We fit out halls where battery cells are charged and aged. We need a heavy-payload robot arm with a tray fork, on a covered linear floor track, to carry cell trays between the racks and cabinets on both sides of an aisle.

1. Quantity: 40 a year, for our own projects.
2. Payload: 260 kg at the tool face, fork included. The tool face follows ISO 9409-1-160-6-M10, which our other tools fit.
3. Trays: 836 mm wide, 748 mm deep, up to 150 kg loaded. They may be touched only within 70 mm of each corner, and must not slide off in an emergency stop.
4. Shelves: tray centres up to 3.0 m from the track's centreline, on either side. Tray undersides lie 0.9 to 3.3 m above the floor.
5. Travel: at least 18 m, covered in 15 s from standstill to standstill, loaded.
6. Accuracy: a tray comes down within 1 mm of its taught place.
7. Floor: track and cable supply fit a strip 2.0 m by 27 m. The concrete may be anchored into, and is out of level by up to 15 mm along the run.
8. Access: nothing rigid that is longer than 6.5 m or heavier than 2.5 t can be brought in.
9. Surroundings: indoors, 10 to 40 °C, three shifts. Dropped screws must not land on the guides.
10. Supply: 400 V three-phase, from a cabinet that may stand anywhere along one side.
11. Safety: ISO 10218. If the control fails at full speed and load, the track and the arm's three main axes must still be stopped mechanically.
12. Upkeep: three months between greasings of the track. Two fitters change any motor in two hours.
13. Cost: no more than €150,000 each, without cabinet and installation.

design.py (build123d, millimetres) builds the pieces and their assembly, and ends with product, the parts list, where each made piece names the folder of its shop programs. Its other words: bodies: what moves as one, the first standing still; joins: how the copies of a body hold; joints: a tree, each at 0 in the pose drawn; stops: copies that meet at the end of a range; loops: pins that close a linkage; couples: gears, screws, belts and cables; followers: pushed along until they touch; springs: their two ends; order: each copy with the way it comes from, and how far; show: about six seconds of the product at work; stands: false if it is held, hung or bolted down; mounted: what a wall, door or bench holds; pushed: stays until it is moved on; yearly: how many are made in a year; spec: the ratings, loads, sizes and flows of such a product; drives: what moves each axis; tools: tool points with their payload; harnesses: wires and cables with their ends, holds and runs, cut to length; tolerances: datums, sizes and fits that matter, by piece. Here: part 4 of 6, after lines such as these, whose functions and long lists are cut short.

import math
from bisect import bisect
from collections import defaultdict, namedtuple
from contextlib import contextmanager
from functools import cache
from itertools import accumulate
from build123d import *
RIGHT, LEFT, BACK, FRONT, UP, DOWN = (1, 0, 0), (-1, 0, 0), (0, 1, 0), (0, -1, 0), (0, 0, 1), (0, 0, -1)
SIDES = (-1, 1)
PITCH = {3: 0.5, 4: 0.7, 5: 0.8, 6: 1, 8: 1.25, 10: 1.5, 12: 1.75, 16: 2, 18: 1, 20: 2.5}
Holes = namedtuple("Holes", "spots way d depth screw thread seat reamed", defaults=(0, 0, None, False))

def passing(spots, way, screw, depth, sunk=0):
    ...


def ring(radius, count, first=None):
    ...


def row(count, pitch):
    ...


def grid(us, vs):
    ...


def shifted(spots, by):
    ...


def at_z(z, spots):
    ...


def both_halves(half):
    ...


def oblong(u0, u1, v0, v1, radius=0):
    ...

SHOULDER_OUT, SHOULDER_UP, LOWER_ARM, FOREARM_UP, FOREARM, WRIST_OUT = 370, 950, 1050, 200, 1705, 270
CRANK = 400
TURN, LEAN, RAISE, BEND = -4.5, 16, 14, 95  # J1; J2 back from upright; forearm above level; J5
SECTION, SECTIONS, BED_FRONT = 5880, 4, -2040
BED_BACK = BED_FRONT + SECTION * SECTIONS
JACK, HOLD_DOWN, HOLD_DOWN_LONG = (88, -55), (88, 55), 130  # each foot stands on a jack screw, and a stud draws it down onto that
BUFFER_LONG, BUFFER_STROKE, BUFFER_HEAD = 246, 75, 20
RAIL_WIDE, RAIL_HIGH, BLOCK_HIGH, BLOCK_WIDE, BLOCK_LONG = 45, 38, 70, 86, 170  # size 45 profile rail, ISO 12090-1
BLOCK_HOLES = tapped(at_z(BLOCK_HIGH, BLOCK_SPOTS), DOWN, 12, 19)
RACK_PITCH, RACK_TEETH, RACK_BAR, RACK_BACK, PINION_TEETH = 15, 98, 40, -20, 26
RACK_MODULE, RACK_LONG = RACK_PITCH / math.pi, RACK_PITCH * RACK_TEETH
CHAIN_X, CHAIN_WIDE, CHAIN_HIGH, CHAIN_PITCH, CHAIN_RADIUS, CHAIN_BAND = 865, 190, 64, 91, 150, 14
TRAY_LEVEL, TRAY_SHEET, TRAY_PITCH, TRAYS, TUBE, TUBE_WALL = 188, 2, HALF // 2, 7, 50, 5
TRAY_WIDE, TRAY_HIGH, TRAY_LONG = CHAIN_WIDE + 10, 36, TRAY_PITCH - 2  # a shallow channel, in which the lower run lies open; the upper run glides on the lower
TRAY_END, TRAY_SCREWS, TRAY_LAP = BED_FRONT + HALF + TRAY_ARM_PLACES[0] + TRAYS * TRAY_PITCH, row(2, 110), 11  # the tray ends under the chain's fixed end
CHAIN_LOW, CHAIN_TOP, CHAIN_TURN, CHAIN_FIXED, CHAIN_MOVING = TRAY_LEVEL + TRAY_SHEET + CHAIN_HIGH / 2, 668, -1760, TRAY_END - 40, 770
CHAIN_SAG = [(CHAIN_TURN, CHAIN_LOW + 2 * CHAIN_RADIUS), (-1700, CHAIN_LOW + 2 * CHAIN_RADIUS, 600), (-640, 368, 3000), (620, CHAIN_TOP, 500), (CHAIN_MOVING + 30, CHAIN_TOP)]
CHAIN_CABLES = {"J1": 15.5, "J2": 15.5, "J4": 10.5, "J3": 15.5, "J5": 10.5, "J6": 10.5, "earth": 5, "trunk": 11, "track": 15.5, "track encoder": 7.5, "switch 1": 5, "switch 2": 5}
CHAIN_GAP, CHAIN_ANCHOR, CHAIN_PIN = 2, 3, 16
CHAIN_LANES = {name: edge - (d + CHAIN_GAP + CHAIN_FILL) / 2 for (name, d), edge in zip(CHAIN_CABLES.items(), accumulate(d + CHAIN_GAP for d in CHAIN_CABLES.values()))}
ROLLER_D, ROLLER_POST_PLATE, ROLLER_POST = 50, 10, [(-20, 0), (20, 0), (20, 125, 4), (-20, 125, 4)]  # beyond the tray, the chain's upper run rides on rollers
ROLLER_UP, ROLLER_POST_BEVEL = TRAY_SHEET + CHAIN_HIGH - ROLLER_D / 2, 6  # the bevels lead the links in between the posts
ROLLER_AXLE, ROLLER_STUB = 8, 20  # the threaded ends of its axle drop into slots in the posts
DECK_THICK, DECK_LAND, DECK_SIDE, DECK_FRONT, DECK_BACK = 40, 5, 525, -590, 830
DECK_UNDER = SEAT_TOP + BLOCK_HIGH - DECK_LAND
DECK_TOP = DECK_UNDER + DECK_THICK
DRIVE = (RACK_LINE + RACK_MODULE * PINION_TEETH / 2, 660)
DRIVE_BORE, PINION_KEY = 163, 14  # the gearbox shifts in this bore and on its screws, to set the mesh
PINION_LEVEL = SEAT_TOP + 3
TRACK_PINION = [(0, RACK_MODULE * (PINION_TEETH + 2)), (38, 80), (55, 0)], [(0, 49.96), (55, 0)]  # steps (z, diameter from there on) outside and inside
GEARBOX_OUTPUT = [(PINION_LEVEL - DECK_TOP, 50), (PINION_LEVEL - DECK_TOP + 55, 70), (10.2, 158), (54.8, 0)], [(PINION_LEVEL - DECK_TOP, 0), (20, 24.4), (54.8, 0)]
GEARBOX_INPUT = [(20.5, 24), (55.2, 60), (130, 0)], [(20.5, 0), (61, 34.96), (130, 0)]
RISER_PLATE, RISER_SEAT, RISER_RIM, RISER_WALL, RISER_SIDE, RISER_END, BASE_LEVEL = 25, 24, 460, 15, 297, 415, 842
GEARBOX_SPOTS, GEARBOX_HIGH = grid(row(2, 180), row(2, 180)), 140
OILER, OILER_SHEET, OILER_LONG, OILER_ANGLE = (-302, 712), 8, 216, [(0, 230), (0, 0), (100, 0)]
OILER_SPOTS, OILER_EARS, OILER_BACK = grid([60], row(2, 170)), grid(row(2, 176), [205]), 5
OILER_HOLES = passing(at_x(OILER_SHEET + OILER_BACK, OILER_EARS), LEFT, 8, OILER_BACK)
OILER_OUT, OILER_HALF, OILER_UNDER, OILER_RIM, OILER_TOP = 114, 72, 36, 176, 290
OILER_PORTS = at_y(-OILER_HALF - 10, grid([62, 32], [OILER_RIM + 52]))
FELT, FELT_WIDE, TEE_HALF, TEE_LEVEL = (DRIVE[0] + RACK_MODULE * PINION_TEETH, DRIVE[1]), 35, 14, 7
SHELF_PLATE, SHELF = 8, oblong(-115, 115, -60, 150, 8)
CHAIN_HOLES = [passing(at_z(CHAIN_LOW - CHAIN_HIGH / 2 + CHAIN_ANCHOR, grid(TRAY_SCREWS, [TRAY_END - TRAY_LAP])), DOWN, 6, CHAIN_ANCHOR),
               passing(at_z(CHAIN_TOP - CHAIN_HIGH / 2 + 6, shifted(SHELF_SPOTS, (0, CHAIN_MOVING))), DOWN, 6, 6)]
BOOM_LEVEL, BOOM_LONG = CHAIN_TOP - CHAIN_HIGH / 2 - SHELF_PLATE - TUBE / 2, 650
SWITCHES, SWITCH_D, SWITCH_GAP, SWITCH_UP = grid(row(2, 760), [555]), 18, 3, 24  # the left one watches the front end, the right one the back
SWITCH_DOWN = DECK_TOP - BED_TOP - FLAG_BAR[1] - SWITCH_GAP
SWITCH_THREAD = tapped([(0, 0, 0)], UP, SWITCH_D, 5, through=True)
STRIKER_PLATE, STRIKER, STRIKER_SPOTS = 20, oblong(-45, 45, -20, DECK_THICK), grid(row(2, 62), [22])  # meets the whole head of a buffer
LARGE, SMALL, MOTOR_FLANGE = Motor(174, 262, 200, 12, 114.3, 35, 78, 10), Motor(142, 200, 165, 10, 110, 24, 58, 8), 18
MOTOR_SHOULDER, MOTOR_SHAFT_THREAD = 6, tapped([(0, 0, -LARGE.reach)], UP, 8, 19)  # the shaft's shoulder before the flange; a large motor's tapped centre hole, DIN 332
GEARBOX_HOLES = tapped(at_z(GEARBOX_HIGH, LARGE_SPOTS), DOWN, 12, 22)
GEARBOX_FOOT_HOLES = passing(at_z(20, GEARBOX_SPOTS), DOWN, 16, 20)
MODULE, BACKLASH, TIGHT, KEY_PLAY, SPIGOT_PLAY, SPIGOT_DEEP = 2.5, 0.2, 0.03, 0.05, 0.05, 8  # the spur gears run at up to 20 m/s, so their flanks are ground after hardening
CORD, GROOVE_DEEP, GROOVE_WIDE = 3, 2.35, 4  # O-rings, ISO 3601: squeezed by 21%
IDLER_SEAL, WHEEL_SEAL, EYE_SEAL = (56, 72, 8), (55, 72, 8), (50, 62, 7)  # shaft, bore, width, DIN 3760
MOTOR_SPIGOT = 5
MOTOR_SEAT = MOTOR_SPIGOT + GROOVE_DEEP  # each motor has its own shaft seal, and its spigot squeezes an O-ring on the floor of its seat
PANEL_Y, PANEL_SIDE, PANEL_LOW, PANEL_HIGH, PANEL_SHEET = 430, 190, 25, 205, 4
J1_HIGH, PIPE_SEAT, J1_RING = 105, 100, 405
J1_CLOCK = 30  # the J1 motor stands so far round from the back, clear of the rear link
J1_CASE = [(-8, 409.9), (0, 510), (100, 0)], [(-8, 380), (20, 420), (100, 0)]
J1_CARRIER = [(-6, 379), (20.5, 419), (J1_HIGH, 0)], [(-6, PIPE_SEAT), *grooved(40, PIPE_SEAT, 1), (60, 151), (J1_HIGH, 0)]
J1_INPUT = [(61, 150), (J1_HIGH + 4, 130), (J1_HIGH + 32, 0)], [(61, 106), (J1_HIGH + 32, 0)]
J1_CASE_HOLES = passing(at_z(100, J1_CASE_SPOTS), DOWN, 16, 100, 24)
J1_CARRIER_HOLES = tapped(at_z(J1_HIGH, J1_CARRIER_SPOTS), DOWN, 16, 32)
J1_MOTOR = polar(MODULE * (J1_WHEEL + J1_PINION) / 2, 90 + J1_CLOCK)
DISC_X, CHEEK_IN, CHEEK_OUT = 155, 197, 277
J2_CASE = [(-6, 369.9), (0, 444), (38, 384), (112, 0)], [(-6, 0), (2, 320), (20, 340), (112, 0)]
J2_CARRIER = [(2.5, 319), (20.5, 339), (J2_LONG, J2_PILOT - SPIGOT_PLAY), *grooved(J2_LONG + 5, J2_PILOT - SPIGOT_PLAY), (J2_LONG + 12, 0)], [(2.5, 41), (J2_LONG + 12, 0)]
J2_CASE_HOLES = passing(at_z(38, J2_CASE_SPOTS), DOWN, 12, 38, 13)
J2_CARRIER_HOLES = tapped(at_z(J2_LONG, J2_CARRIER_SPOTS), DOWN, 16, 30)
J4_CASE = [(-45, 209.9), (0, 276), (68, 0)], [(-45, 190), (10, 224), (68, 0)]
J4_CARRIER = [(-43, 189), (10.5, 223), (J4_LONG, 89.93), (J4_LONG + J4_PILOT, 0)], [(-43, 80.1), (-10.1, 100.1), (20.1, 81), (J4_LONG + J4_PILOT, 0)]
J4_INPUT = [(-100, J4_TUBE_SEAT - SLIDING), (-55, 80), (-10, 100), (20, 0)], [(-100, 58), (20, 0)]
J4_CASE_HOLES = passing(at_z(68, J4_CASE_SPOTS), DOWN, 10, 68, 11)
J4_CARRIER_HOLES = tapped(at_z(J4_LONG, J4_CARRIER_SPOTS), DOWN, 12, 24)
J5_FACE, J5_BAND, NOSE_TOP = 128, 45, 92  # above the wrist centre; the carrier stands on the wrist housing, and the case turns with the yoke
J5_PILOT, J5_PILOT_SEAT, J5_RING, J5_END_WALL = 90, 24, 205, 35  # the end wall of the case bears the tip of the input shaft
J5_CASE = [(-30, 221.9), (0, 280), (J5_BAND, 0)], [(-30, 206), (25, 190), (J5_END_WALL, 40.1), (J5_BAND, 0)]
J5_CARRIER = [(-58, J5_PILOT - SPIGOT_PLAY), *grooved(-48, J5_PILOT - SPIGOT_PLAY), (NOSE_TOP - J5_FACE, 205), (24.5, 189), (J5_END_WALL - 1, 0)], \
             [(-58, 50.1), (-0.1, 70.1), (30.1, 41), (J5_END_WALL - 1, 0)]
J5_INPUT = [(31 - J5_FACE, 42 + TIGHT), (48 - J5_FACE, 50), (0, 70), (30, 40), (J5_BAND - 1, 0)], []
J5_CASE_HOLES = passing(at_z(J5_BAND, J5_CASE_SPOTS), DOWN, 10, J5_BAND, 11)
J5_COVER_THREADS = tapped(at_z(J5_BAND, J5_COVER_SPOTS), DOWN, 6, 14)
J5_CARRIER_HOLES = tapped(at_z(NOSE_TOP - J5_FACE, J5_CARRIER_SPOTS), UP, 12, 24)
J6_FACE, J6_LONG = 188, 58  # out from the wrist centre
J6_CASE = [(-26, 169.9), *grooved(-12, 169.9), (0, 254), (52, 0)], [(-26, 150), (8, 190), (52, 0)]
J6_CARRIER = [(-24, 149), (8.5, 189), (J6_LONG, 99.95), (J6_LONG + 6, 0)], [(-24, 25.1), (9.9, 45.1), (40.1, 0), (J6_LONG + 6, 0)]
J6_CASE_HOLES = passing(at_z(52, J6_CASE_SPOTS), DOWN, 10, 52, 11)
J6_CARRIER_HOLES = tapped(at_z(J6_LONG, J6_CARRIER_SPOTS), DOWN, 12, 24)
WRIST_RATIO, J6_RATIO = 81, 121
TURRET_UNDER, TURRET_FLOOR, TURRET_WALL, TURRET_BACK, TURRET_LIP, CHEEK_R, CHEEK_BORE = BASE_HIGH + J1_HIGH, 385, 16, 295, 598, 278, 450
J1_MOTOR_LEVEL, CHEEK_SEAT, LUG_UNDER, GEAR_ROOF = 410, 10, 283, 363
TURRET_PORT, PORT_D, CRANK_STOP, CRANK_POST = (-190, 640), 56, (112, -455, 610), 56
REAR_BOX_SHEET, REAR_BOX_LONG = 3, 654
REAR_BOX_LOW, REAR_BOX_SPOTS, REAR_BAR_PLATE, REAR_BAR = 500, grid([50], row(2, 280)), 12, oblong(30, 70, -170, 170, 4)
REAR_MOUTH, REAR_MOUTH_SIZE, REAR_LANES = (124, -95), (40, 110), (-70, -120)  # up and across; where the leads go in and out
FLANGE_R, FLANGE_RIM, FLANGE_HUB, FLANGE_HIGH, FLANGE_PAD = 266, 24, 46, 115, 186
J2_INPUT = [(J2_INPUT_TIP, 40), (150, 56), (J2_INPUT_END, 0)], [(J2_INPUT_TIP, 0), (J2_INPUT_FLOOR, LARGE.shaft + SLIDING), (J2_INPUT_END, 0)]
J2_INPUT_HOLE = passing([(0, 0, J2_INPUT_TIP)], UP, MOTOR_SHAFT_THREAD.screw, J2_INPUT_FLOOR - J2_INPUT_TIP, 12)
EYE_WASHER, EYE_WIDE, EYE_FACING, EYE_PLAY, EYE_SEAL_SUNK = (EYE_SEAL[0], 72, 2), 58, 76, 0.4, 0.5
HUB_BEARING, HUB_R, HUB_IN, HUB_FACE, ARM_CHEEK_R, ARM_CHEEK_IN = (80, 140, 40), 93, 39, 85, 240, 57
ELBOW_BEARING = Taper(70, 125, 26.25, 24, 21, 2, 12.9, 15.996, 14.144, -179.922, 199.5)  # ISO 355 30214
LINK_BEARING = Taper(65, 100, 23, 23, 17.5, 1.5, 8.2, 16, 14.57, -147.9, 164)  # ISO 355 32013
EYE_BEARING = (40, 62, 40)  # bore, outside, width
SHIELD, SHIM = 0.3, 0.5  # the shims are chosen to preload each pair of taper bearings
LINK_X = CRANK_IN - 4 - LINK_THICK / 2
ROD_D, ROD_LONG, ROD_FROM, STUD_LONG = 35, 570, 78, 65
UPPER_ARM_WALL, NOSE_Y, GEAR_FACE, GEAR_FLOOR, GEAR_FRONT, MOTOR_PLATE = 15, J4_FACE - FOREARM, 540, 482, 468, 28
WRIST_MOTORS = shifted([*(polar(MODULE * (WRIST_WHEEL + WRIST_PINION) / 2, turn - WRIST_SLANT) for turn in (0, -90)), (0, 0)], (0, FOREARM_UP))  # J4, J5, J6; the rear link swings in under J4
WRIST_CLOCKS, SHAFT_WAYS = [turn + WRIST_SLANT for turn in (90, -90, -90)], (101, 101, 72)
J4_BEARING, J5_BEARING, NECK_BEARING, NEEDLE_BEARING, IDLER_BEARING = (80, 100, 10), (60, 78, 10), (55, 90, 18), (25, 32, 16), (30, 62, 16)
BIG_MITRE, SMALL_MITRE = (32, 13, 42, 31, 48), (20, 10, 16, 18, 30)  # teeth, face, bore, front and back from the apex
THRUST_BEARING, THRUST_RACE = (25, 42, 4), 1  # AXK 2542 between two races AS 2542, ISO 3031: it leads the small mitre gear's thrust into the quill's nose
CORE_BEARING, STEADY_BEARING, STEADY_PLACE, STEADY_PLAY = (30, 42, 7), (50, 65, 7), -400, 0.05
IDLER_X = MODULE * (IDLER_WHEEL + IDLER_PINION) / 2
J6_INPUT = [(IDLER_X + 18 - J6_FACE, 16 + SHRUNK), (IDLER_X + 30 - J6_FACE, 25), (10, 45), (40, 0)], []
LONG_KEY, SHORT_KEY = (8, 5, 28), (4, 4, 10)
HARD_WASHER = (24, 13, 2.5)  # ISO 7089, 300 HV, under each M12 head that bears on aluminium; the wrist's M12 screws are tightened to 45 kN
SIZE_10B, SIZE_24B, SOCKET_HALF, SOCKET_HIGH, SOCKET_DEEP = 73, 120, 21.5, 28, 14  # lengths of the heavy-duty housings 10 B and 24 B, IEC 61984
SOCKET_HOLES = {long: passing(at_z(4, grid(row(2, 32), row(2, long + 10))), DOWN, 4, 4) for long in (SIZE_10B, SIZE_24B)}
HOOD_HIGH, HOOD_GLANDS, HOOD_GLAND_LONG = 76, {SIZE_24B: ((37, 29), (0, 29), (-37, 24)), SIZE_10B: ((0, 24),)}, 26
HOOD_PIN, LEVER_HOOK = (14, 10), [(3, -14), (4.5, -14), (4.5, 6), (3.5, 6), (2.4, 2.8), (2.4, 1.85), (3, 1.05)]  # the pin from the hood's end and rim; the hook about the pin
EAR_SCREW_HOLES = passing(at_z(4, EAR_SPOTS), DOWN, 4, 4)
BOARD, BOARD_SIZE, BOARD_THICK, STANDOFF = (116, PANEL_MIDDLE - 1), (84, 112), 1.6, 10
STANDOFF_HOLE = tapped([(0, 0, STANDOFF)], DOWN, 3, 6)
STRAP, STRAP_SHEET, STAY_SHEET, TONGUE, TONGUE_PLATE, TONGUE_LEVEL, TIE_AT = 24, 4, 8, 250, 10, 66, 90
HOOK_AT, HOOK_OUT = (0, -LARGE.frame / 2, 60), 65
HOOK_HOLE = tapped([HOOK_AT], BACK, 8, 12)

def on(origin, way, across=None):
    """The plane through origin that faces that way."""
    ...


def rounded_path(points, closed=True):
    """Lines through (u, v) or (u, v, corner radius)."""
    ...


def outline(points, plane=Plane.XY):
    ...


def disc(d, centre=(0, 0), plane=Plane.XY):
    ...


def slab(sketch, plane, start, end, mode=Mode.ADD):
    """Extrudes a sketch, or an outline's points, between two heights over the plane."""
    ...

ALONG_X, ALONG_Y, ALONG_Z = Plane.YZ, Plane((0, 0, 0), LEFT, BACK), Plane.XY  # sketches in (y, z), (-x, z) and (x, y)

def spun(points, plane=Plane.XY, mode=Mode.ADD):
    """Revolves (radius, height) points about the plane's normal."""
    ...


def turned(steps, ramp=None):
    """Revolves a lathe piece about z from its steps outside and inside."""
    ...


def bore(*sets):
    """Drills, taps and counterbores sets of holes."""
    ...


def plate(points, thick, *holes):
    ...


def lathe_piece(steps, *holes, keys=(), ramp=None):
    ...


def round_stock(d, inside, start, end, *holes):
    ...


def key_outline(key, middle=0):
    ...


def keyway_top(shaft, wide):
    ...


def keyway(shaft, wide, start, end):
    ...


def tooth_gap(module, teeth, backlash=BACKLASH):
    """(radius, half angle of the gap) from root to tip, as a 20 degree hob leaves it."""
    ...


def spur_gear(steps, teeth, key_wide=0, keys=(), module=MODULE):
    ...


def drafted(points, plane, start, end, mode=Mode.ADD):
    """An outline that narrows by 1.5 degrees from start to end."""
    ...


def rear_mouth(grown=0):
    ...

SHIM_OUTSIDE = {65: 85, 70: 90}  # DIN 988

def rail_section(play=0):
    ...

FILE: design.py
@cache
def make_guide_block():
    with BuildPart() as block:
        slab(oblong(-BLOCK_WIDE / 2, BLOCK_WIDE / 2, 9.5, BLOCK_HIGH, 1), ALONG_Y, -BLOCK_LONG / 2, BLOCK_LONG / 2)
        slab(rail_section(0.05), ALONG_Y, -BLOCK_LONG / 2, BLOCK_LONG / 2, Mode.SUBTRACT)
        bore(BLOCK_HOLES)
    return block.part


def chain_line():
    """The chain's middle line in (y, z), from its fixed end."""
    turn = [(CHAIN_TURN, CHAIN_LOW), (CHAIN_TURN - CHAIN_RADIUS, CHAIN_LOW + CHAIN_RADIUS), CHAIN_SAG[0]]
    return Wire([Edge.make_line((CHAIN_FIXED, CHAIN_LOW), turn[0]), Edge.make_three_point_arc(*turn), *rounded_path(CHAIN_SAG, closed=False)])


@cache
def make_energy_chain():
    line, inner, low = chain_line(), CHAIN_WIDE / 2 - CHAIN_BAND, CHAIN_TOP - CHAIN_HIGH / 2
    count = round(line.length / CHAIN_PITCH)
    pins = [line.position_at(k / count) for k in range(1, count)]
    links = [Pos((a + b) / 2) * Rot(0, 0, math.degrees(math.atan2((b - a).Y, (b - a).X))) for a, b in zip(pins, pins[1:])]
    with BuildPart() as chain:
        for side in SIDES:
            slab(Face(line.offset_2d(CHAIN_HIGH / 2)), ALONG_X, side * inner, side * CHAIN_WIDE / 2)
        slab(disc(CHAIN_PIN + 0.2, (CHAIN_FIXED, CHAIN_LOW)), ALONG_X, *row(2, CHAIN_WIDE), Mode.SUBTRACT)
        slab(oblong(CHAIN_MOVING - 28, CHAIN_MOVING + 28, low, low + 6), ALONG_X, *row(2, CHAIN_WIDE + 36))  # end bracket
        bore(CHAIN_HOLES[1])
        slab(oblong(CHAIN_MOVING + 10, CHAIN_MOVING + 26, CHAIN_TOP - 18, CHAIN_TOP + 18), ALONG_X, -inner, inner)  # strain relief
        for name, d in CHAIN_CABLES.items():
            path = ALONG_X.offset(CHAIN_LANES[name]) * line
            sweep(disc(d, plane=on(path @ 0, path % 0)), path)
        extrude([ALONG_X.offset(-inner - 2) * link * outline(oblong(-14, 14, z - 3.5, z + 3.5)) for link in links for z in (-22, 22)], 2 * inner + 4, dir=RIGHT, clean=False)
    return chain.part


@cache
def make_chain_roller():
    half = TRAY_WIDE / 2
    return lathe_piece(([(-half - ROLLER_STUB, ROLLER_AXLE), (-half, 14), (4 - half, ROLLER_D), (half - 4, 14), (half, ROLLER_AXLE), (half + ROLLER_STUB, 0)], []))


@cache
def make_chain_anchor():
    """The fixed end bracket: the chain's first link hinges on the pins of its cheeks."""
    half, floor = CHAIN_WIDE / 2 - CHAIN_BAND - 0.2, TRAY_LEVEL + TRAY_SHEET
    with BuildPart() as anchor:
        slab(oblong(-half, half, CHAIN_FIXED - 24, TRAY_END - 1), ALONG_Z, floor, floor + CHAIN_ANCHOR)
        for side in SIDES:
            slab([(CHAIN_FIXED - 24, floor), (TRAY_END - 1, floor), (CHAIN_FIXED + 24, CHAIN_LOW + 24, 20), (CHAIN_FIXED - 24, CHAIN_LOW + 24, 20)], ALONG_X, side * (half - CHAIN_ANCHOR), side * half)
            slab(disc(CHAIN_PIN, (CHAIN_FIXED, CHAIN_LOW)), ALONG_X, side * half, side * CHAIN_WIDE / 2)
        bore(CHAIN_HOLES[0])
    return anchor.part


def octagon(across):
    return [(*p, 6) for p in ring(across / 2 / math.cos(math.pi / 8), 8)]


def motor_holes(motor):
    return passing(at_z(MOTOR_FLANGE, ring(motor.circle / 2, 4)), DOWN, motor.screw, MOTOR_FLANGE)


def motor_seal(motor):
    return motor.shaft + 5, motor.shaft + 23, 7


def motor_sockets(motor):
    """The mouths of the power and the encoder socket, which look toward -y."""
    return (0, -motor.frame / 2 - 18, motor.long - 28), (0, -62, motor.long + 33)


@cache
def make_stator(motor):
    half = motor.frame / 2
    with BuildPart() as case:
        slab(oblong(-half, half, -half, half, 12), ALONG_Z, 0, MOTOR_FLANGE)
        slab(octagon(motor.frame), ALONG_Z, MOTOR_FLANGE, motor.long)
        slab(disc(motor.spigot), ALONG_Z, -MOTOR_SPIGOT, 0)
        slab(disc(30), on(motor_sockets(motor)[0], BACK), 0, 20)
        spun([(0, -5), (motor.shaft / 2 + 2.55, -5), (motor.shaft / 2 + 2.55, 25), (0.3 * motor.frame + 0.5, 25), (0.3 * motor.frame + 0.5, motor.long - 50),
              (0.38 * motor.frame, motor.long - 50), (0.38 * motor.frame, motor.long), (0, motor.long)], mode=Mode.SUBTRACT)
        slab(disc(motor_seal(motor)[1]), ALONG_Z, -MOTOR_SPIGOT, motor_seal(motor)[2] - MOTOR_SPIGOT, Mode.SUBTRACT)
        slab(disc(motor.shaft + 32.1), ALONG_Z, 3.9, 20.1, Mode.SUBTRACT)
        bore(motor_holes(motor), *[HOOK_HOLE] * (motor is LARGE))
    return case.part

@cache
def make_rotor(motor):
    with BuildPart() as rotor:
        turned(([(-motor.reach, motor.shaft), (-MOTOR_SHOULDER, motor.shaft + 5), (25.5, 0.6 * motor.frame), (motor.long - 50.5, 25), (motor.long, 10), (motor.long + 25, 0)], []))
        slab(key_outline((motor.key, 0, 32), 26 - motor.reach), ALONG_X, 0, motor.shaft / 2 + 3)
        bore(*[MOTOR_SHAFT_THREAD] * (motor is LARGE))
    return rotor.part


@cache
def make_motor_bearing(motor):
    return round_stock(motor.shaft + 32, motor.shaft + 5.1, 4, 20)


@cache
def make_brake(motor):
    return round_stock(0.76 * motor.frame, 25.1, motor.long - 50, motor.long)


@cache
def make_encoder():
    return round_stock(70, 10.1, 0, 32)


@cache
def make_encoder_cap(motor):
    with BuildPart() as cap:
        slab(octagon(motor.frame - 4), ALONG_Z, 0, 16)
        slab(oblong(-50, 50, -50, 50, 24), ALONG_Z, 16, 50)
        fillet(cap.edges().group_by(Axis.Z)[-1], 8)
        slab(disc(16), on(Vector(motor_sockets(motor)[1]) - Vector(0, 0, motor.long), BACK), 0, 14)
        slab(disc(84), ALONG_Z, 0, 44, Mode.SUBTRACT)
    return cap.part


@cache
def make_gearbox_case():
    with BuildPart() as case:
        slab(oblong(-112, 112, -112, 112, 14), ALONG_Z, 0, 20)
        slab(disc(DRIVE_BORE - 3), ALONG_Z, -25, 0)
        slab(disc(205), ALONG_Z, 20, GEARBOX_HIGH - 40)
        slab(oblong(-90, 90, -90, 90, 10), ALONG_Z, GEARBOX_HIGH - 40, GEARBOX_HIGH)
        spun([(0, -25), (35.05, -25), (35.05, 10), (80, 10), (80, 55), (30.05, 55), (30.05, GEARBOX_HIGH - 6), (LARGE.spigot / 2 + 0.03, GEARBOX_HIGH - 6),
              (LARGE.spigot / 2 + 0.03, GEARBOX_HIGH), (0, GEARBOX_HIGH)], mode=Mode.SUBTRACT)
        bore(GEARBOX_HOLES, GEARBOX_FOOT_HOLES)
    return case.part


def keyed(steps, shaft, key, middle):
    """A bought shaft with its key in."""
    with BuildPart() as piece:
        turned(steps)
        slab(key_outline(key, middle), ALONG_X, shaft / 2 - 2, keyway_top(shaft, key[0]) - 0.3)
    return piece.part


def scalloped(case, holes):
    """A reducer's case whose ring of counterbores is open to the rim."""
    wide, deep = holes.seat
    with BuildPart() as piece:
        add(case)
        for x, y, z in holes.spots:
            notch = Pos(x, y) * Rot(0, 0, math.degrees(math.atan2(y, x))) * outline([(0, -wide / 2), (wide, -wide), (wide, wide), (0, wide / 2)])
            slab(notch, ALONG_Z, z - deep, z, Mode.SUBTRACT)
    return piece.part


def face_grooved(steps, inside, *holes):
    """A reducer's part with a groove in its top face, for the O-ring of that inside diameter."""
    top, middle = steps[0][-1][0], (inside + CORD) / 2
    with BuildPart() as piece:
        turned(steps)
        spun(oblong(middle - GROOVE_WIDE / 2, middle + GROOVE_WIDE / 2, top - GROOVE_DEEP, top), mode=Mode.SUBTRACT)
        bore(*holes)
    return piece.part


def socketed(steps, *holes):
    """A bought input gear that takes a large motor's shaft and key."""
    with BuildPart() as piece:
        turned(steps)
        keyway(LARGE.shaft, LARGE.key, steps[1][1][0], steps[1][-1][0])
        bore(*holes)
    return piece.part


@cache
def make_gearbox_output():
    return keyed(GEARBOX_OUTPUT, 50, (PINION_KEY, 0, 40), PINION_LEVEL - DECK_TOP + 25)


@cache
def make_gearbox_input():
    return socketed(GEARBOX_INPUT)


@cache
def make_socket(long):
    half = long / 2
    with BuildPart() as socket:
        slab(oblong(-SOCKET_HALF, SOCKET_HALF, -half - 10, half + 10, 4), ALONG_Z, 0, 4)
        slab(oblong(-SOCKET_HALF, SOCKET_HALF, -half, half, 5), ALONG_Z, 4, SOCKET_HIGH)
        slab(oblong(-17, 17, 4.5 - half, half - 4.5, 3), ALONG_Z, -SOCKET_DEEP, 0)
        for side in SIDES:  # locking levers
            slab([(x, side * (half + y), r) for x, y, r in both_halves([(SOCKET_HALF, 13.5, 0), (SOCKET_HALF, -22.5, 0), (28, -22.5, 0), (28, 21.5, 5)])], ALONG_Z, 12, SOCKET_HIGH - 2)
        for side, end in grid(SIDES, SIDES):  # their hooks, shut over the pins of the hood
            slab([(end * (half - HOOD_PIN[0] + y), SOCKET_HIGH + HOOD_PIN[1] + z) for y, z in LEVER_HOOK], ALONG_X, side * (SOCKET_HALF + 1), side * (SOCKET_HALF + 4))
        bore(SOCKET_HOLES[long])
    return socket.part


@cache
def make_hood(long):
    with BuildPart() as hood:
        slab(oblong(-SOCKET_HALF, SOCKET_HALF, *row(2, long), 5), ALONG_Z, 0, HOOD_HIGH)
        fillet(hood.edges().group_by(Axis.Z)[-1], 3)
        for end in SIDES:
            slab(disc(6, (end * (long / 2 - HOOD_PIN[0]), HOOD_PIN[1])), ALONG_X, -SOCKET_HALF - 5, SOCKET_HALF + 5)
        for y, flats in HOOD_GLANDS[long]:
            slab(shifted(ring(flats / math.sqrt(3), 6, 0), (0, y)), ALONG_Z, HOOD_HIGH, HOOD_HIGH + HOOD_GLAND_LONG - 7)
            spun([(0, 0), (flats / 2 - 1, 0), (flats / 2 - 1, HOOD_GLAND_LONG, 4), (0, HOOD_GLAND_LONG)], on((0, y, HOOD_HIGH), UP))
    return hood.part


def eared_case(wide, high):
    slab(oblong(-9, 9, -44, 44, 5), ALONG_Z, 0, 4)
    slab(oblong(-wide / 2, wide / 2, -32, 32, 5), ALONG_Z, 0, high)
    bore(EAR_SCREW_HOLES)


@cache
def make_battery_box():
    with BuildPart() as box:
        eared_case(68, 20)
        slab(disc(8), ALONG_Z, -PANEL_SHEET - 1, 0)
    return box.part


@cache
def make_port_cover():
    with BuildPart() as cover:
        eared_case(29, 18)
    return cover.part


@cache
def make_air_port_plug():
    with BuildPart() as plug:
        slab(disc(10), ALONG_Z, -5, 0)
        slab(ring(9, 6), ALONG_Z, 0, 8)
    return plug.part


@cache
def make_standoff():
    with BuildPart() as standoff:
        slab(disc(3), ALONG_Z, -PANEL_SHEET, 0)
        slab(ring(3.1, 6), ALONG_Z, 0, STANDOFF)
        bore(STANDOFF_HOLE)
    return standoff.part


@cache
def make_cable_hook():
    with BuildPart() as hook:
        spun([(0, -10), (4, -10), (4, 0), (7, 0), (7, 4), (3.8, 4), (3.8, HOOK_OUT), (0, HOOK_OUT)])
        slab(disc(8, (0, HOOK_OUT)), ALONG_Y, -5, 45)
    return hook.part


@cache
def make_port_grommet():
    with BuildPart() as grommet:
        spun([(20, -TURRET_WALL - 3, 3), (PORT_D / 2 - 1, -TURRET_WALL - 3), (PORT_D / 2 + 2, -TURRET_WALL - 0.5), (PORT_D / 2 + 0.5, -TURRET_WALL - 0.5),
              (PORT_D / 2 + 0.5, 0), (PORT_D / 2 + 4, 0), (PORT_D / 2 + 4, 3), (20, 3, 3)])
    return grommet.part


@cache
def make_box_grommet():
    with BuildPart() as grommet:
        slab(rear_mouth(), ALONG_Z, 0, REAR_BOX_SHEET)
        for z in (-2, REAR_BOX_SHEET):
            slab(rear_mouth(3), ALONG_Z, z, z + 2)
        slab(rear_mouth(-2), ALONG_Z, -2, REAR_BOX_SHEET + 2, Mode.SUBTRACT)
    return grommet.part


@cache
def make_lubricator():
    wall = OILER_SHEET + OILER_BACK
    with BuildPart() as pump:
        slab(oblong(-100, 100, OILER_RIM + 12, OILER_RIM + 46, 8), ALONG_X, OILER_SHEET, wall)
        slab(oblong(wall - 2, OILER_OUT - 2, -OILER_HALF, OILER_HALF, 6), ALONG_Z, OILER_RIM, OILER_TOP)
        slab(oblong(wall - 4, OILER_OUT + 3, -OILER_HALF - 5, OILER_HALF + 5, 12), ALONG_Z, OILER_RIM, OILER_RIM + 8)
        slab(oblong(-54, 54, OILER_RIM + 26, OILER_TOP - 16, 5), ALONG_X, OILER_OUT - 2, OILER_OUT)  # timer panel
        spun([(0, 0), (9, 0), (9, 8), (17, 8), (17, 22, 3), (0, 22)], on((62, -OILER_HALF, 262), FRONT))  # winding knob
        for port in OILER_PORTS:
            slab(ring(7, 6), on(port, BACK), 0, 10)
        bore(OILER_HOLES)
    return pump.part


@cache
def make_lubricator_gauge():
    with BuildPart() as gauge:
        spun([(0, 0), (8, 0), (8, 6), (20, 6), (20, 24, 2), (17, 24), (17, 22), (0, 22)], on((34, OILER_HALF, 236), BACK))
    return gauge.part


@cache
def make_lubricator_tank():
    with BuildPart() as tank:
        drafted(oblong(OILER_SHEET + 3, OILER_OUT, -OILER_HALF, OILER_HALF, 16), ALONG_Z, OILER_RIM, OILER_UNDER)
        fillet(tank.faces().sort_by(Axis.Z)[0].edges(), 8)
        offset(amount=-3, openings=tank.faces().sort_by(Axis.Z)[-1])
    return tank.part


@cache
def make_metering_tee():
    with BuildPart() as tee:
        spun([(0, -6), (3, -6), (3, 0), (4.5, 0), (4.5, TEE_LEVEL), (0, TEE_LEVEL)])
        slab(disc(10, (0, TEE_LEVEL)), ALONG_Y, -TEE_HALF, TEE_HALF)
    return tee.part


@cache
def make_felt_pinion():
    return spur_gear(([TRACK_PINION[0][0], (FELT_WIDE, 0)], [(0, 12.1), (FELT_WIDE, 0)]), PINION_TEETH, module=RACK_MODULE)


@cache
def make_felt_axle():
    low = PINION_LEVEL - DECK_UNDER
    return lathe_piece(([(-14, 12), (0, 24), (-low - FELT_WIDE - 0.1, 12), (0.1 - low, 24), (3 - low, 0)], [(-14, 5), (-low - FELT_WIDE / 2, 0), (3 - low, 0)]),
                       Holes([(-6, 0, -low - FELT_WIDE / 2 - 3)], RIGHT, 3, 12))


@cache
def make_travel_switch():
    with BuildPart() as switch:
        slab(disc(SWITCH_D), ALONG_Z, -SWITCH_DOWN, SWITCH_UP - 10)
        slab(disc(12), ALONG_Z, 0, SWITCH_UP)  # M12 plug, IEC 61076-2-101
        slab(ring(14, 6), ALONG_Z, 0, 5)
    return switch.part


@cache
def make_switch_nut():
    return plate(ring(14, 6), 5, SWITCH_THREAD)


@cache
def make_j1_case():
    return lathe_piece(J1_CASE, J1_CASE_HOLES)


@cache
def make_j1_carrier():
    return face_grooved(J1_CARRIER, J1_RING, J1_CARRIER_HOLES)


@cache
def make_j1_input():
    return keyed(J1_INPUT, 130, (10, 0, 24), J1_HIGH + 18)


@cache
def make_shoulder_case():
    return lathe_piece(J2_CASE, J2_CASE_HOLES)


@cache
def make_shoulder_carrier():
    return lathe_piece(J2_CARRIER, J2_CARRIER_HOLES)


@cache
def make_shoulder_input():
    return socketed(J2_INPUT, J2_INPUT_HOLE)


@cache
def make_j4_case():
    return scalloped(lathe_piece(J4_CASE, J4_CASE_HOLES), J4_CASE_HOLES)


@cache
def make_j4_carrier():
    return lathe_piece(J4_CARRIER, J4_CARRIER_HOLES)


@cache
def make_j4_input():
    return keyed(J4_INPUT, 68, LONG_KEY, -78)


@cache
def make_j5_case():
    return scalloped(face_grooved(J5_CASE, J5_RING, J5_CASE_HOLES, J5_COVER_THREADS), J5_CASE_HOLES)


@cache
def make_j5_carrier():
    return lathe_piece(J5_CARRIER, J5_CARRIER_HOLES)


@cache
def make_j5_input():
    return keyed(J5_INPUT, BIG_MITRE[2], SHORT_KEY, 39 - J5_FACE)


@cache
def make_j6_case():
    return lathe_piece(J6_CASE, J6_CASE_HOLES)


@cache
def make_j6_carrier():
    return lathe_piece(J6_CARRIER, J6_CARRIER_HOLES)


@cache
def make_j6_input():
    return keyed(J6_INPUT, SMALL_MITRE[2], SHORT_KEY, IDLER_X + 24 - J6_FACE)


@cache
def make_mitre_gear(size):
    """Apex at the origin, a tooth toward +x."""
    teeth, face, shaft, front, back = size
    cone = MODULE * teeth / math.sqrt(2)
    spot = lambda along, high: ((cone + high) * along / cone / math.sqrt(2), (cone - high) * along / cone / math.sqrt(2))
    tip, root, toe = MODULE, -1.25 * MODULE, cone - face
    flank = [(r * math.cos(a) - cone, r * math.sin(a)) for r, a in tooth_gap(MODULE, teeth * math.sqrt(2), 0.3)]
    flank = [flank[0], flank[2], flank[4], flank[5], (flank[6][0] + 0.3, flank[6][1] + 0.2)]
    gap = Solid.make_loft([Wire.make_polygon([(spot(along, high)[0], wide * along / cone, spot(along, high)[1]) for high, wide in flank + [(h, -w) for h, w in flank[::-1]]]) for along in (toe - 1, cone + 1)], ruled=True)
    with BuildPart() as gear:
        spun([(shaft / 2, front), (spot(toe, root - 1)[0] - 1, front), spot(toe, root - 1), spot(toe, tip), spot(cone, tip), spot(cone, root - 1), (spot(cone, root - 1)[0] - 2, back), (shaft / 2, back)])
        add([gap.rotate(Axis.Z, 360 * (k + 0.5) / teeth) for k in range(teeth)], mode=Mode.SUBTRACT)
        keyway(shaft, SHORT_KEY[0], front, back)
    return gear.part


# ================================================================ the pieces: material and finish
YELLOW, IVORY, BLACK, GREY, BRIGHT, BLACKENED = "#e3c614 paint", "#c9c9bd paint", "#1b1b1e paint", "#55565b paint", "ground steel", "blackened steel"
MADE = {("mild steel S235", IVORY): "Side beam, Middle beam, Cross member, Tray arm, Pan, Datum pan, Foot, Gusset, Splice lug, Rail seat, Rack seat, Switch flag, Datum pin, Roller post, Carriage plate, Striker, "
                                    "Riser foot, Riser top, Riser end, Riser side, Post foot, Chain post, Chain boom, Boom gusset, Chain shelf, Shelf tongue, Lubricator angle, Lubricator gusset",
        ("structural steel S355", IVORY): "End plate",
        ("steel DC01", IVORY): "Edge cover, Rack cover, Chain tray, Front chain tray",
        ("mild steel S235", GREY): "Floor pad, Hatch lid",
        ("mild steel S235", BLACK): "Locating bar, Connector panel, Panel tongue",
        ("mild steel S235", "zinc steel"): "Buffer plug, Cable pipe, Piston, Neck spacer, Cable stay",
        ("structural steel S355", BLACK): "Stop slider, Crush tube",
        ("structural steel S355", "zinc steel"): "Cable bracket",
        ("steel DC01", YELLOW): "Rear box, Rear box lid, Rear box end, Side box, Side box end",
        ("structural steel S355", YELLOW): "Can tube, Can head, Can ring, Can cap, Can eye, Rod eye, Can peg, Lifting tab, Rear box bar, Rear box stay, Rear box tongue",
        ("steel C45", BLACKENED): "Rod gland, Pin cap, Link cap, Link sleeve, Tool flange",
        ("alloy steel 42CrMo4", BLACKENED): "Anchor pin, Elbow pin, Link pin, Upper link pin, Quill, Idler shaft, Stop pin, Stop rod, Pinion cap",
        ("case-hardening steel 16MnCr5", BRIGHT): "Centre gear, J1 pinion, J4 wheel, J5 wheel, J4 pinion, J5 pinion, Idler wheel, Idler pinion, Spindle",
        ("structural steel S355", BLACKENED): "J4 tube, J5 tube, J6 tube",
        ("hardened shaft steel", "chrome"): "Piston rod",
        ("spring steel", BLACKENED): "Outer spring, Inner spring",
        ("FR4", "green"): "Junction board",
        ("ductile iron", GREY): "Base",
        ("ductile iron", YELLOW): "Turret, Motor flange, Lower arm, Crank, Rear link",
        ("aluminium A356", YELLOW): "Upper arm, Wrist housing, Yoke",
        ("aluminium 6061-T6", YELLOW): "Motor plate, J5 cover, Oval cover",
        ("aluminium 6061-T6", "aluminium"): "Fork adapter, Fork frame, Fork stile, Tine, Brace",
        ("acetal (POM)", "white plastic"): "Tray rest, Mirrored tray rest"}
PIECES = {name: {"folder": name.lower().replace(" ", "_"), "material": material, "finish": finish} for (material, finish), names in MADE.items() for name in names.split(", ")}


def bought(name, title, finish, kg, *holes, material="steel", stud=None):
    threads = [{"male": False, "d": h.screw, "pitch": PITCH[h.screw], "from": spot, "to": Vector(spot) + Vector(h.way) * h.thread} for h in holes for spot in h.spots]
    if stud:
        threads.append({"male": True, "d": stud[0], "pitch": PITCH[stud[0]], "from": [0, 0, 0], "to": [0, 0, -stud[1]]})
    PIECES[name] = {"bought": title, "material": material, "finish": finish, "grams": round(1000 * kg)} | ({"threads": threads} if threads else {})


MOTOR_TITLES = {"Large": (LARGE, "AC servo motor 400 V 7.5 kW, interior magnets, stall 50 N m at 18 A, field weakened from 2200 to 3300 rpm, 174 frame, with shaft seal, 24 V brake and absolute encoder", (19, 9, 3.5)),
                "Small": (SMALL, "AC servo motor 400 V 3 kW, stall 16 N m at 9.5 A, to 3600 rpm, 142 frame, with shaft seal, 24 V brake and absolute encoder", (9, 4, 2))}
for size, (_, title, (stator, rotor, brake)) in MOTOR_TITLES.items():
    bought(f"{size} motor stator", title, BLACK, stator, *[HOOK_HOLE] * (size == "Large"))
    bought(f"{size} motor rotor", title, BRIGHT, rotor, *[MOTOR_SHAFT_THREAD] * (size == "Large"))
    bought(f"{size} motor bearing", title, BRIGHT, 0.2)
    bought(f"{size} motor seal", title, "black rubber", 0.015, material="rubber FKM")
    bought(f"{size} motor brake", title, "zinc steel", brake)
    bought(f"{size} motor encoder", title, "black plastic", 0.25, material="PBT-GF30")
    bought(f"{size} motor cap", title, "#b01e2e plastic", 0.3, material="PBT-GF30")
REDUCERS = {"J1": ("hollow cycloidal reducer 4900 N m, 52.5:1, with main bearings and seals", (56, 82, 3), [], J1_CARRIER_HOLES),
            "Shoulder": ("cycloidal reducer 8000 N m, 185:1, with main bearings for 15 kN m of tilt, and seals", (32, 62, 2), [], J2_CARRIER_HOLES),
            "J4": (f"hollow cycloidal reducer 2000 N m, {WRIST_RATIO}:1, with main bearings and seals", (12, 18, 1), [], J4_CARRIER_HOLES),
            "J5": (f"flat cycloidal reducer 2000 N m, {WRIST_RATIO}:1, with main bearings and seals", (10, 13, 1.5), [J5_COVER_THREADS], J5_CARRIER_HOLES),
            "J6": ("cycloidal reducer 1000 N m, 121:1, with main bearings and seals", (9, 11, 0.4), [], J6_CARRIER_HOLES)}
for joint, (title, (case, carrier, gear), case_holes, carrier_holes) in REDUCERS.items():
    bought(f"{joint} case", title, BLACK, case, *case_holes)
    bought(f"{joint} carrier", title, BLACKENED, carrier, carrier_holes)
    bought(f"{joint} input", title, BRIGHT, gear)
GEARBOX, GUIDE, SENSOR = "planetary gearbox 10:1, 900 N m", "profile rail and carriage 45, long, 94 kN", "inductive safety travel switch M18 24 V, two channels, M12 plug"
bought("Gearbox case", GEARBOX, "aluminium", 18, GEARBOX_HOLES)
bought("Gearbox output", GEARBOX, BRIGHT, 8)
bought("Gearbox input", GEARBOX, BRIGHT, 1)
RACK_SET = "rack and pinion, pitch 15, 40 wide, hardened and ground"
bought("Rack", RACK_SET, BLACKENED, 16)
bought("Short rack", RACK_SET, BLACKENED, 8)
bought("Track pinion", RACK_SET, BRIGHT, 3.1)
bought("Guide rail", GUIDE, BRIGHT, 30.6, material="bearing steel")
bought("Short guide rail", GUIDE, BRIGHT, 15.3, material="bearing steel")
bought("Guide block", GUIDE, BRIGHT, 3.6, BLOCK_HOLES, material="bearing steel")
bought("Travel switch", SENSOR, "nickel", 0.07, material="brass", stud=(SWITCH_D, SWITCH_DOWN))
bought("Switch nut", SENSOR, "nickel", 0.01, SWITCH_THREAD, material="brass")
CHAIN = "energy chain 37 x 162 inside, R150, 13.7 m, ready harnessed with twelve cables"
bought("Energy chain", CHAIN, "black plastic", 66, material="PA6-GF30")
bought("Chain anchor", CHAIN, "zinc steel", 0.4)
bought("Chain roller", f"conveyor roller {ROLLER_D} x {TRAY_WIDE}, axle ends M{ROLLER_AXLE}", "#e3dc9a plastic", 0.4, material="PA6")  # sleeve and axle in one
PIECES["Chain roller"]["threads"] = [{"male": True, "d": ROLLER_AXLE, "pitch": PITCH[ROLLER_AXLE], "from": [0, 0, side * TRAY_WIDE / 2], "to": [0, 0, side * (TRAY_WIDE / 2 + ROLLER_STUB)]} for side in SIDES]
bought("Panel socket", "heavy-duty bulkhead housing 10 B with signal insert", "aluminium", 0.15, material="aluminium")
bought("Power socket", "heavy-duty bulkhead housing 24 B with locking levers and modular power and brake inserts, 500 V 40 A", "aluminium", 0.3, material="aluminium")
bought("Signal hood", "heavy-duty plug hood 10 B with EMC gland M20 and signal insert", "aluminium", 0.3, material="aluminium")
bought("Power hood", "heavy-duty plug hood 24 B with EMC glands 2 x M25 and M20 and modular power and brake inserts, 500 V 40 A", "aluminium", 0.55, material="aluminium")
bought("Battery box", "encoder battery case with four AA cells, 6 V", "black plastic", 0.14, material="ABS")
bought("Port cover", "blanking cover for a spare connector place", GREY, 0.04, material="PA6")
bought("Air port plug", "blanking plug M10", "nickel", 0.015, material="brass", stud=(10, 5))
bought("Standoff", "hexagon spacer M3 x 10, male and female", "brass", 0.002, STANDOFF_HOLE, material="brass", stud=(3, PANEL_SHEET))
bought("Cable hook", "screw-in cable support M8", BLACKENED, 0.03, stud=(8, 10))
bought("Port grommet", "rubber edge bush 56 x 40", "black rubber", 0.03, material="rubber")
bought("Box grommet", "oval rubber grommet {} x {}".format(*REAR_MOUTH_SIZE), "black rubber", 0.01, material="rubber")
LUBRICATOR = "central lubricator 1.6 l, spring driven, with gauge"
bought("Lubricator", LUBRICATOR, "#8c8d88 paint", 2.7)
bought("Lubricator gauge", LUBRICATOR, BLACK, 0.06)
bought("Lubricator tank", LUBRICATOR, "#4a4540 plastic", 0.3, material="PA6")
bought("Metering tee", "metering tee M6 for 4 mm hose; the last of a line has one port shut", "nickel", 0.015, material="brass", stud=(6, 6))
bought("Felt pinion", "lubricating pinion on a hollow axle", "white plastic", 0.15, material="felt")
bought("Felt axle", "lubricating pinion on a hollow axle", "zinc steel", 0.15, stud=(12, 14))
bought("Anchor", "chemical anchor M16 with nut", BLACKENED, 0.1)
bought("Track buffer", f"hydraulic safety buffer 3.5 kJ, stroke {BUFFER_STROKE}, stud M12", BLACKENED, 1.6, stud=(12, 12))
bought("Arm buffer", "rubber buffer 50 x 28 M10", "black rubber", 0.1, material="rubber", stud=(10, 12))
bought("Eye bolt", "eye bolt DIN580 M20, 1200 kg", GREY, 0.45, stud=(20, 30))
bought("Rod bush", "wrapped bush 35 x 39 x 50", "bronze", 0.09, material="bronze")
bought("Large mitre gear", "mitre gear m2.5 z32, carburised", BRIGHT, 0.35)
bought("Small mitre gear", "mitre gear m2.5 z20, carburised", BRIGHT, 0.11)
bought("Long key", "parallel key DIN 6885 8 x 5 x 28", BRIGHT, 0.008)
for name, sizes in (("Idler", IDLER_SEAL), ("Wheel", WHEEL_SEAL), ("Eye", EYE_SEAL)):
    bought(f"{name} seal", "shaft seal DIN 3760 {} x {} x {}".format(*sizes), "black rubber", sizes[1] / 2400, material="rubber NBR")
for name, taper in (("Elbow", ELBOW_BEARING), ("Link", LINK_BEARING)):
    bought(f"{name} shield", f"sheet steel grease shield {taper.bore} x {taper.outside - 2}", "zinc steel", taper.outside / 6000)
    bought(f"{name} shim", f"shim DIN 988 {taper.bore} x {SHIM_OUTSIDE[taper.bore]} x {SHIM}", BRIGHT, taper.bore / 9000)
bought("Link end shield", f"sheet steel grease shield {LINK_BEARING.bore} x {LINK_BEARING.outside - 2}, close bore", "zinc steel", LINK_BEARING.outside / 6000)  # centred by the pin
for name, (_, d, wide) in (("Core", CORE_BEARING), ("Steady", STEADY_BEARING)):
    bought(f"{name} cushion", f"lipped rubber ring for a bearing {d} x {wide}", "black rubber", d / 18000, material="rubber NBR")
bought("Thrust washer", "thrust washer 25 x 42 x 1", "bronze", 0.007, material="bronze")
bought("Thrust bearing", "needle roller thrust bearing AXK 2542 with two races AS 2542, {} x {} x {}".format(*THRUST_BEARING), BRIGHT, 0.025, material="bearing steel 100Cr6")
bought("Eye washer", "thrust washer {} x {} x {}".format(*EYE_WASHER), "bronze", 0.037, material="bronze")
bought("Circlip", "circlip DIN 471 25 x 1.2", BLACKENED, 0.002, material="spring steel")
bought("Snap ring", "snap ring for shafts SW 80 x 2", BLACKENED, 0.011, material="spring steel")
PIECES["Circlip"]["flexible"] = PIECES["Snap ring"]["flexible"] = True
bought("Rest sleeve", "knurled compression limiter M6 x 5", "zinc steel", 0.001)
bought("Grease plug", "hexagon socket plug M6", BLACKENED, 0.001, stud=(6, 6))
bought("Grease nipple", "cone grease nipple M6", "zinc steel", 0.003, stud=(6, 5))
bought("Gear washer", "washer 5.3 x 20 x 1.5", "zinc steel", 0.003)
bought("Short key", "parallel key DIN 6885 4 x 4 x 10", BRIGHT, 0.001)
BEARINGS = {"Elbow": (ELBOW_BEARING, "taper roller bearing 30214", 1.25), "Link": (LINK_BEARING, "taper roller bearing 32013", 0.63), "Eye": (EYE_BEARING, "needle roller bearing NA6908", 0.43),
            "Hub": (HUB_BEARING, "sealed spherical roller bearing BS2-2216-2RS", 2.4),
            "J4 wheel": (J4_BEARING, "ball bearing 61816-2RS C3", 0.15), "J5 wheel": (J5_BEARING, "ball bearing 61812-2RS C3", 0.11), "Neck": (NECK_BEARING, "ball bearing 6011-2RS C3", 0.39),
            "Idler": (IDLER_BEARING, "angular contact ball bearing 7206 B-2RS UO", 0.2), "Core": (CORE_BEARING, "ball bearing 61806-2RS", 0.025), "Steady": (STEADY_BEARING, "ball bearing 61810-2RS", 0.05)}
for name, (sizes, title, kg) in BEARINGS.items():
    for part, share in (("inner", 0.67), ("outer", 0.33)):
        bought(f"{name} bearing {part}", "{}, {} x {} x {}".format(title, *sizes), BRIGHT, kg * share, material="bearing steel 100Cr6")
for part, kg in (("cage", 0.012), ("outer", 0.015)):
    bought(f"Spindle bearing {part}", "drawn cup needle roller bearing HK2516-2RS, {} x {} x {}".format(*NEEDLE_BEARING), BRIGHT, kg, material="bearing steel 100Cr6")

PIECES |= {name: {"bought": size} for name, size in (("Nut M8", "ISO4032 M8"), ("Nut M16", "ISO4032 M16"), ("Nut M20", "ISO4032 M20"), ("Stud", f"ROD M20x{STUD_LONG}"), ("Hold-down stud", f"ROD M20x{HOLD_DOWN_LONG}"),
                                                     ("Dowel", "ISO2338 10x30"), ("Splice dowel", "ISO2338 16x40"), ("Washer M12", "ISO7089 M12"))}

# ================================================================ where each copy goes, and in what order
PLACES, BODIES, JOINS, STEPS = defaultdict(list), defaultdict(list), [], [[]]
JOINTS, STOPS, LOOPS, COUPLES, COILS, DRIVES = [], [], [], [], [], []
FLOOR = Location()
STANDARDS = {"Screw": "ISO4762", "Button screw": "ISO7380", "Countersunk screw": "ISO10642", "Bolt": "ISO4017"}


def at(origin, way=UP, across=None):
    return on(origin, way, across).location


def point(frame, p=(0, 0, 0)):
    return [round(v, 4) for v in (frame * Pos(*p)).position]


def heading(frame, way=UP):
    return [round(v, 7) for v in (frame * Pos(*way)).position - frame.position]


def put(name, body, *places):
    """Places copies of a piece on a body, and gives their names."""
    names = [f"{name}-{len(PLACES[name]) + k + 1}" for k in range(len(places))]
    PLACES[name] += places
    BODIES[body] += names
    return names


def fit(copies, way=UP, travel=100, frame=FLOOR, then=None):
    """A step of assembly: the copies come from that way; then is a second move, or a list of further ones, where the way is not straight."""
    moves = then if isinstance(then, list) else [then]
    route = {"path": [[travel * v for v in heading(frame, way)], *(heading(frame, move) for move in moves)]} if then else {"from": heading(frame, way), "travel": travel}
    STEPS[-1].append({"put": copies} | (route if STEPS[-1] else {}))
    return copies


def mount(name, body, place, way=UP, travel=100, then=None):
    return fit(put(name, body, place), way, travel, place, then)[0]


@contextmanager
def aside(name, way=UP, travel=100, frame=FLOOR):
    """Steps done on the bench; the group then comes from that way."""
    STEPS.append([])
    yield
    steps = STEPS.pop()
    STEPS[-1].append({"group": name, "steps": steps})
    fit([f"@{name}"], way, travel, frame)


def join(how, copies, other):
    JOINS.extend([copy, other, how] for copy in ([copies] if isinstance(copies, str) else copies))


def screws(body, frames, holes, long, kind="Screw", finish=BLACKENED, proud=0, further=2, then=None):
    """A screw in each hole of a set, on each of the frames."""
    frames = frames if isinstance(frames, list) else [frames]
    name, out = f"{kind} M{holes.screw}x{long}", -Vector(holes.way)
    PIECES[name] = {"bought": f"{STANDARDS[kind]} M{holes.screw}x{long}", "finish": finish}
    sunk = (holes.seat[1] if holes.seat else 0) - proud
    return fit(put(name, body, *(frame * at(Vector(spot) - out * sunk, out) for frame in frames for spot in holes.spots)), tuple(out), long + max(sunk, 0) + further, frames[0], then)


def screws_on_washers(body, frame, holes, long, travel=15, **way_in):
    out, sunk = -Vector(holes.way), holes.seat[1] if holes.seat else 0
    fit(put("Washer M12", body, *(frame * at(Vector(spot) - out * sunk, out) for spot in holes.spots)), tuple(out), travel, frame, way_in.get("then"))
    screws(body, frame, holes, long, proud=HARD_WASHER[2], **way_in)


def facing(holes, way):
    """Those holes of a set that lie farthest toward that way."""
    reach = lambda spot: Vector(spot).dot(Vector(way))
    return holes._replace(spots=[spot for spot in holes.spots if reach(spot) > max(map(reach, holes.spots)) - 10])


def bearing(name, place, shaft, housing, way=UP, travel=50, fits=("press", "press")):
    """shaft, housing: body and copy that each ring sits on."""
    rings = [put(f"{name} bearing {part}", seat[0], place)[0] for part, seat in (("inner", shaft), ("outer", housing))]
    for copy, seat, how in zip(rings, (shaft, housing), fits):
        if how:
            join(how, copy, seat[1])
    return fit(rings, way, travel, place)


def plugs(body, frame, holes):
    out = -Vector(holes.way)
    fit(put("Grease plug", body, *(frame * at(spot, out) for spot in holes.spots)), tuple(out), 8, frame)


def nipples(body, frame, *sets):
    for holes in sets:
        out = -Vector(holes.way)
        fit(put("Grease nipple", body, *(frame * at(spot, out) for spot in holes.spots)), tuple(out), 20, frame)


def nipple_and_plug(body, frame, holes):
    """Grease goes in at the nipple, and out where the plug is taken out."""
    nipples(body, frame, holes._replace(spots=holes.spots[:1]))
    plugs(body, frame, holes._replace(spots=holes.spots[1:]))


def stretch(name, body, place):
    """A rubber ring is stretched or folded into its place."""
    STEPS[-1].append({"put": put(name, body, place), "in_place": "opened"})


def o_ring(inside, body, place):
    bought(f"O-ring {inside}", f"O-ring {inside} x {CORD}", "black rubber", inside / 36000, material="rubber NBR")
    stretch(f"O-ring {inside}", body, place)


def spigot_ring(body, frame, steps, k):
    """The O-ring in a spigot whose step k is its groove."""
    z, d = steps[0][k]
    o_ring(round(d), body, frame * Pos(0, 0, z + GROOVE_WIDE / 2))


def keys(body, shaft, place, seats):
    for key, middle, floor in seats:
        join("press", mount("Long key" if key == LONG_KEY else "Short key", body, place * Pos(floor, 0, middle), RIGHT, 20), shaft)


def hinge(name, parent, child, frame, way=UP, **more):
    JOINTS.append({"name": name, "type": "hinge", "on": parent, "moves": child, "at": point(frame), "axis": heading(frame, way)} | more)


def geared(name, parent, frame, drive, ratio, between, **more):
    """A shaft that is a body of its own, and follows another joint."""
    hinge(name, parent, name, frame)
    COUPLES.append({"follows": name, "drive": drive, "ratio": ratio, "between": between} | more)


def in_mesh(turn, teeth, toward, mate):
    """The angle of a gear that lies that way from one turned so far."""
    return toward + 180 + 180 / mate - (turn - toward) * teeth / mate


def servo(size, body, rotor_body, place, turn=0):
    """A motor as it comes: gives its stator and its rotor."""
    motor = MOTOR_TITLES[size][0]
    end = place * Pos(0, 0, motor.long)
    parts = [("stator", body, place), ("rotor", rotor_body, place * Rot(0, 0, turn)), ("bearing", body, place),
             ("seal", body, place * Pos(0, 0, -MOTOR_SPIGOT)), ("brake", body, place), ("encoder", body, end), ("cap", body, end)]
    return fit([put(f"{size} motor {part}", owner, where)[0] for part, owner, where in parts], UP, 100, place)[:2]


def motor_ring(motor, body, place):
    o_ring(math.floor(motor.spigot) - 2 * CORD, body, place * Pos(0, 0, GROOVE_DEEP / 2 - MOTOR_SEAT))


def drive(joint, motor, rated, peak, speed, **more):
    DRIVES.append({"joint": joint, "by": motor, "rated": rated, "peak": peak, "speed": speed, "brake": True} | more)


def reducer(name, place, bodies, carrier_turn=0, input_turn=0, travel=150):
    turns = (0, carrier_turn, input_turn)
    return fit([put(f"{name} {part}", body, place * Rot(0, 0, turn))[0] for part, body, turn in zip(("case", "carrier", "input"), bodies, turns)], UP, travel, place)


BASE = Pos(0, 0, BASE_LEVEL)
TURRET = BASE * Rot(0, 0, TURN)
SHOULDER = TURRET * Pos(0, -SHOULDER_OUT, SHOULDER_UP)
ARM, CRANK_FRAME = SHOULDER * Rot(-LEAN, 0, 0), SHOULDER * Rot(-RAISE, 0, 0)
ELBOW = ARM * Pos(0, 0, LOWER_ARM) * Rot(LEAN - RAISE, 0, 0)
LINK = CRANK_FRAME * Pos(LINK_X, CRANK, 0) * Rot(RAISE - LEAN, 0, 0)
WRIST = ELBOW * Pos(0, -FOREARM, FOREARM_UP)
YOKE = WRIST * Rot(0, 0, BEND - 90)
TOOL = YOKE * at((WRIST_OUT, 0, 0), RIGHT) * Rot(0, 0, RAISE)
PANEL = BASE * at((0, PANEL_Y, 0), BACK, LEFT)
SHELF_TONGUE = Pos(CHAIN_X + SHELF[0][0], CHAIN_MOVING + 130, BOOM_LEVEL + TUBE / 2)
OILER_PLACE = Pos(*OILER, DECK_TOP) * Rot(0, 0, 180)
REAR_BOX_PLACE = TURRET * at((0, TURRET_BACK, REAR_BOX_LOW), BACK, UP)
PANEL_TONGUE = PANEL * at((0, TONGUE_LEVEL, 0), BACK)
TRAVEL = [BED_FRONT + BUFFER_LONG + STRIKER_PLATE - DECK_FRONT, BED_BACK - BUFFER_LONG - STRIKER_PLATE - DECK_BACK]
MOTOR_PLACES = {"track": Pos(*DRIVE, DECK_TOP + GEARBOX_HIGH) * Rot(0, 0, 90), "J1": TURRET * Pos(*J1_MOTOR, J1_MOTOR_LEVEL) * Rot(0, 0, J1_CLOCK - 90),
                "J2": SHOULDER * at((-CHEEK_OUT - FLANGE_HIGH, 0, 0), LEFT, FRONT), "J3": SHOULDER * at((CHEEK_OUT + FLANGE_HIGH, 0, 0), RIGHT, BACK)}
MOTOR_PLACES |= {joint: ELBOW * at((x, GEAR_FACE + MOTOR_PLATE, z), BACK) * Rot(0, 0, clock) for joint, (x, z), clock in zip(("J4", "J5", "J6"), WRIST_MOTORS, WRIST_CLOCKS)}


def chain_guide(arm, place):
    posts = [place * Rot(0, 0, turn) * at((TRAY_WIDE / 2, 0, 0), RIGHT) for turn in (0, 180)]
    join("weld", fit(put("Roller post", "bed", *posts)), arm)
    if place.position.Y > TRAY_END:
        fit(put("Chain roller", "bed", place * at((0, 0, ROLLER_UP), RIGHT)), UP, 150)
        for post in posts:
            mount("Nut M8", "bed", post * Pos(0, ROLLER_UP, ROLLER_POST_PLATE), UP, 20)
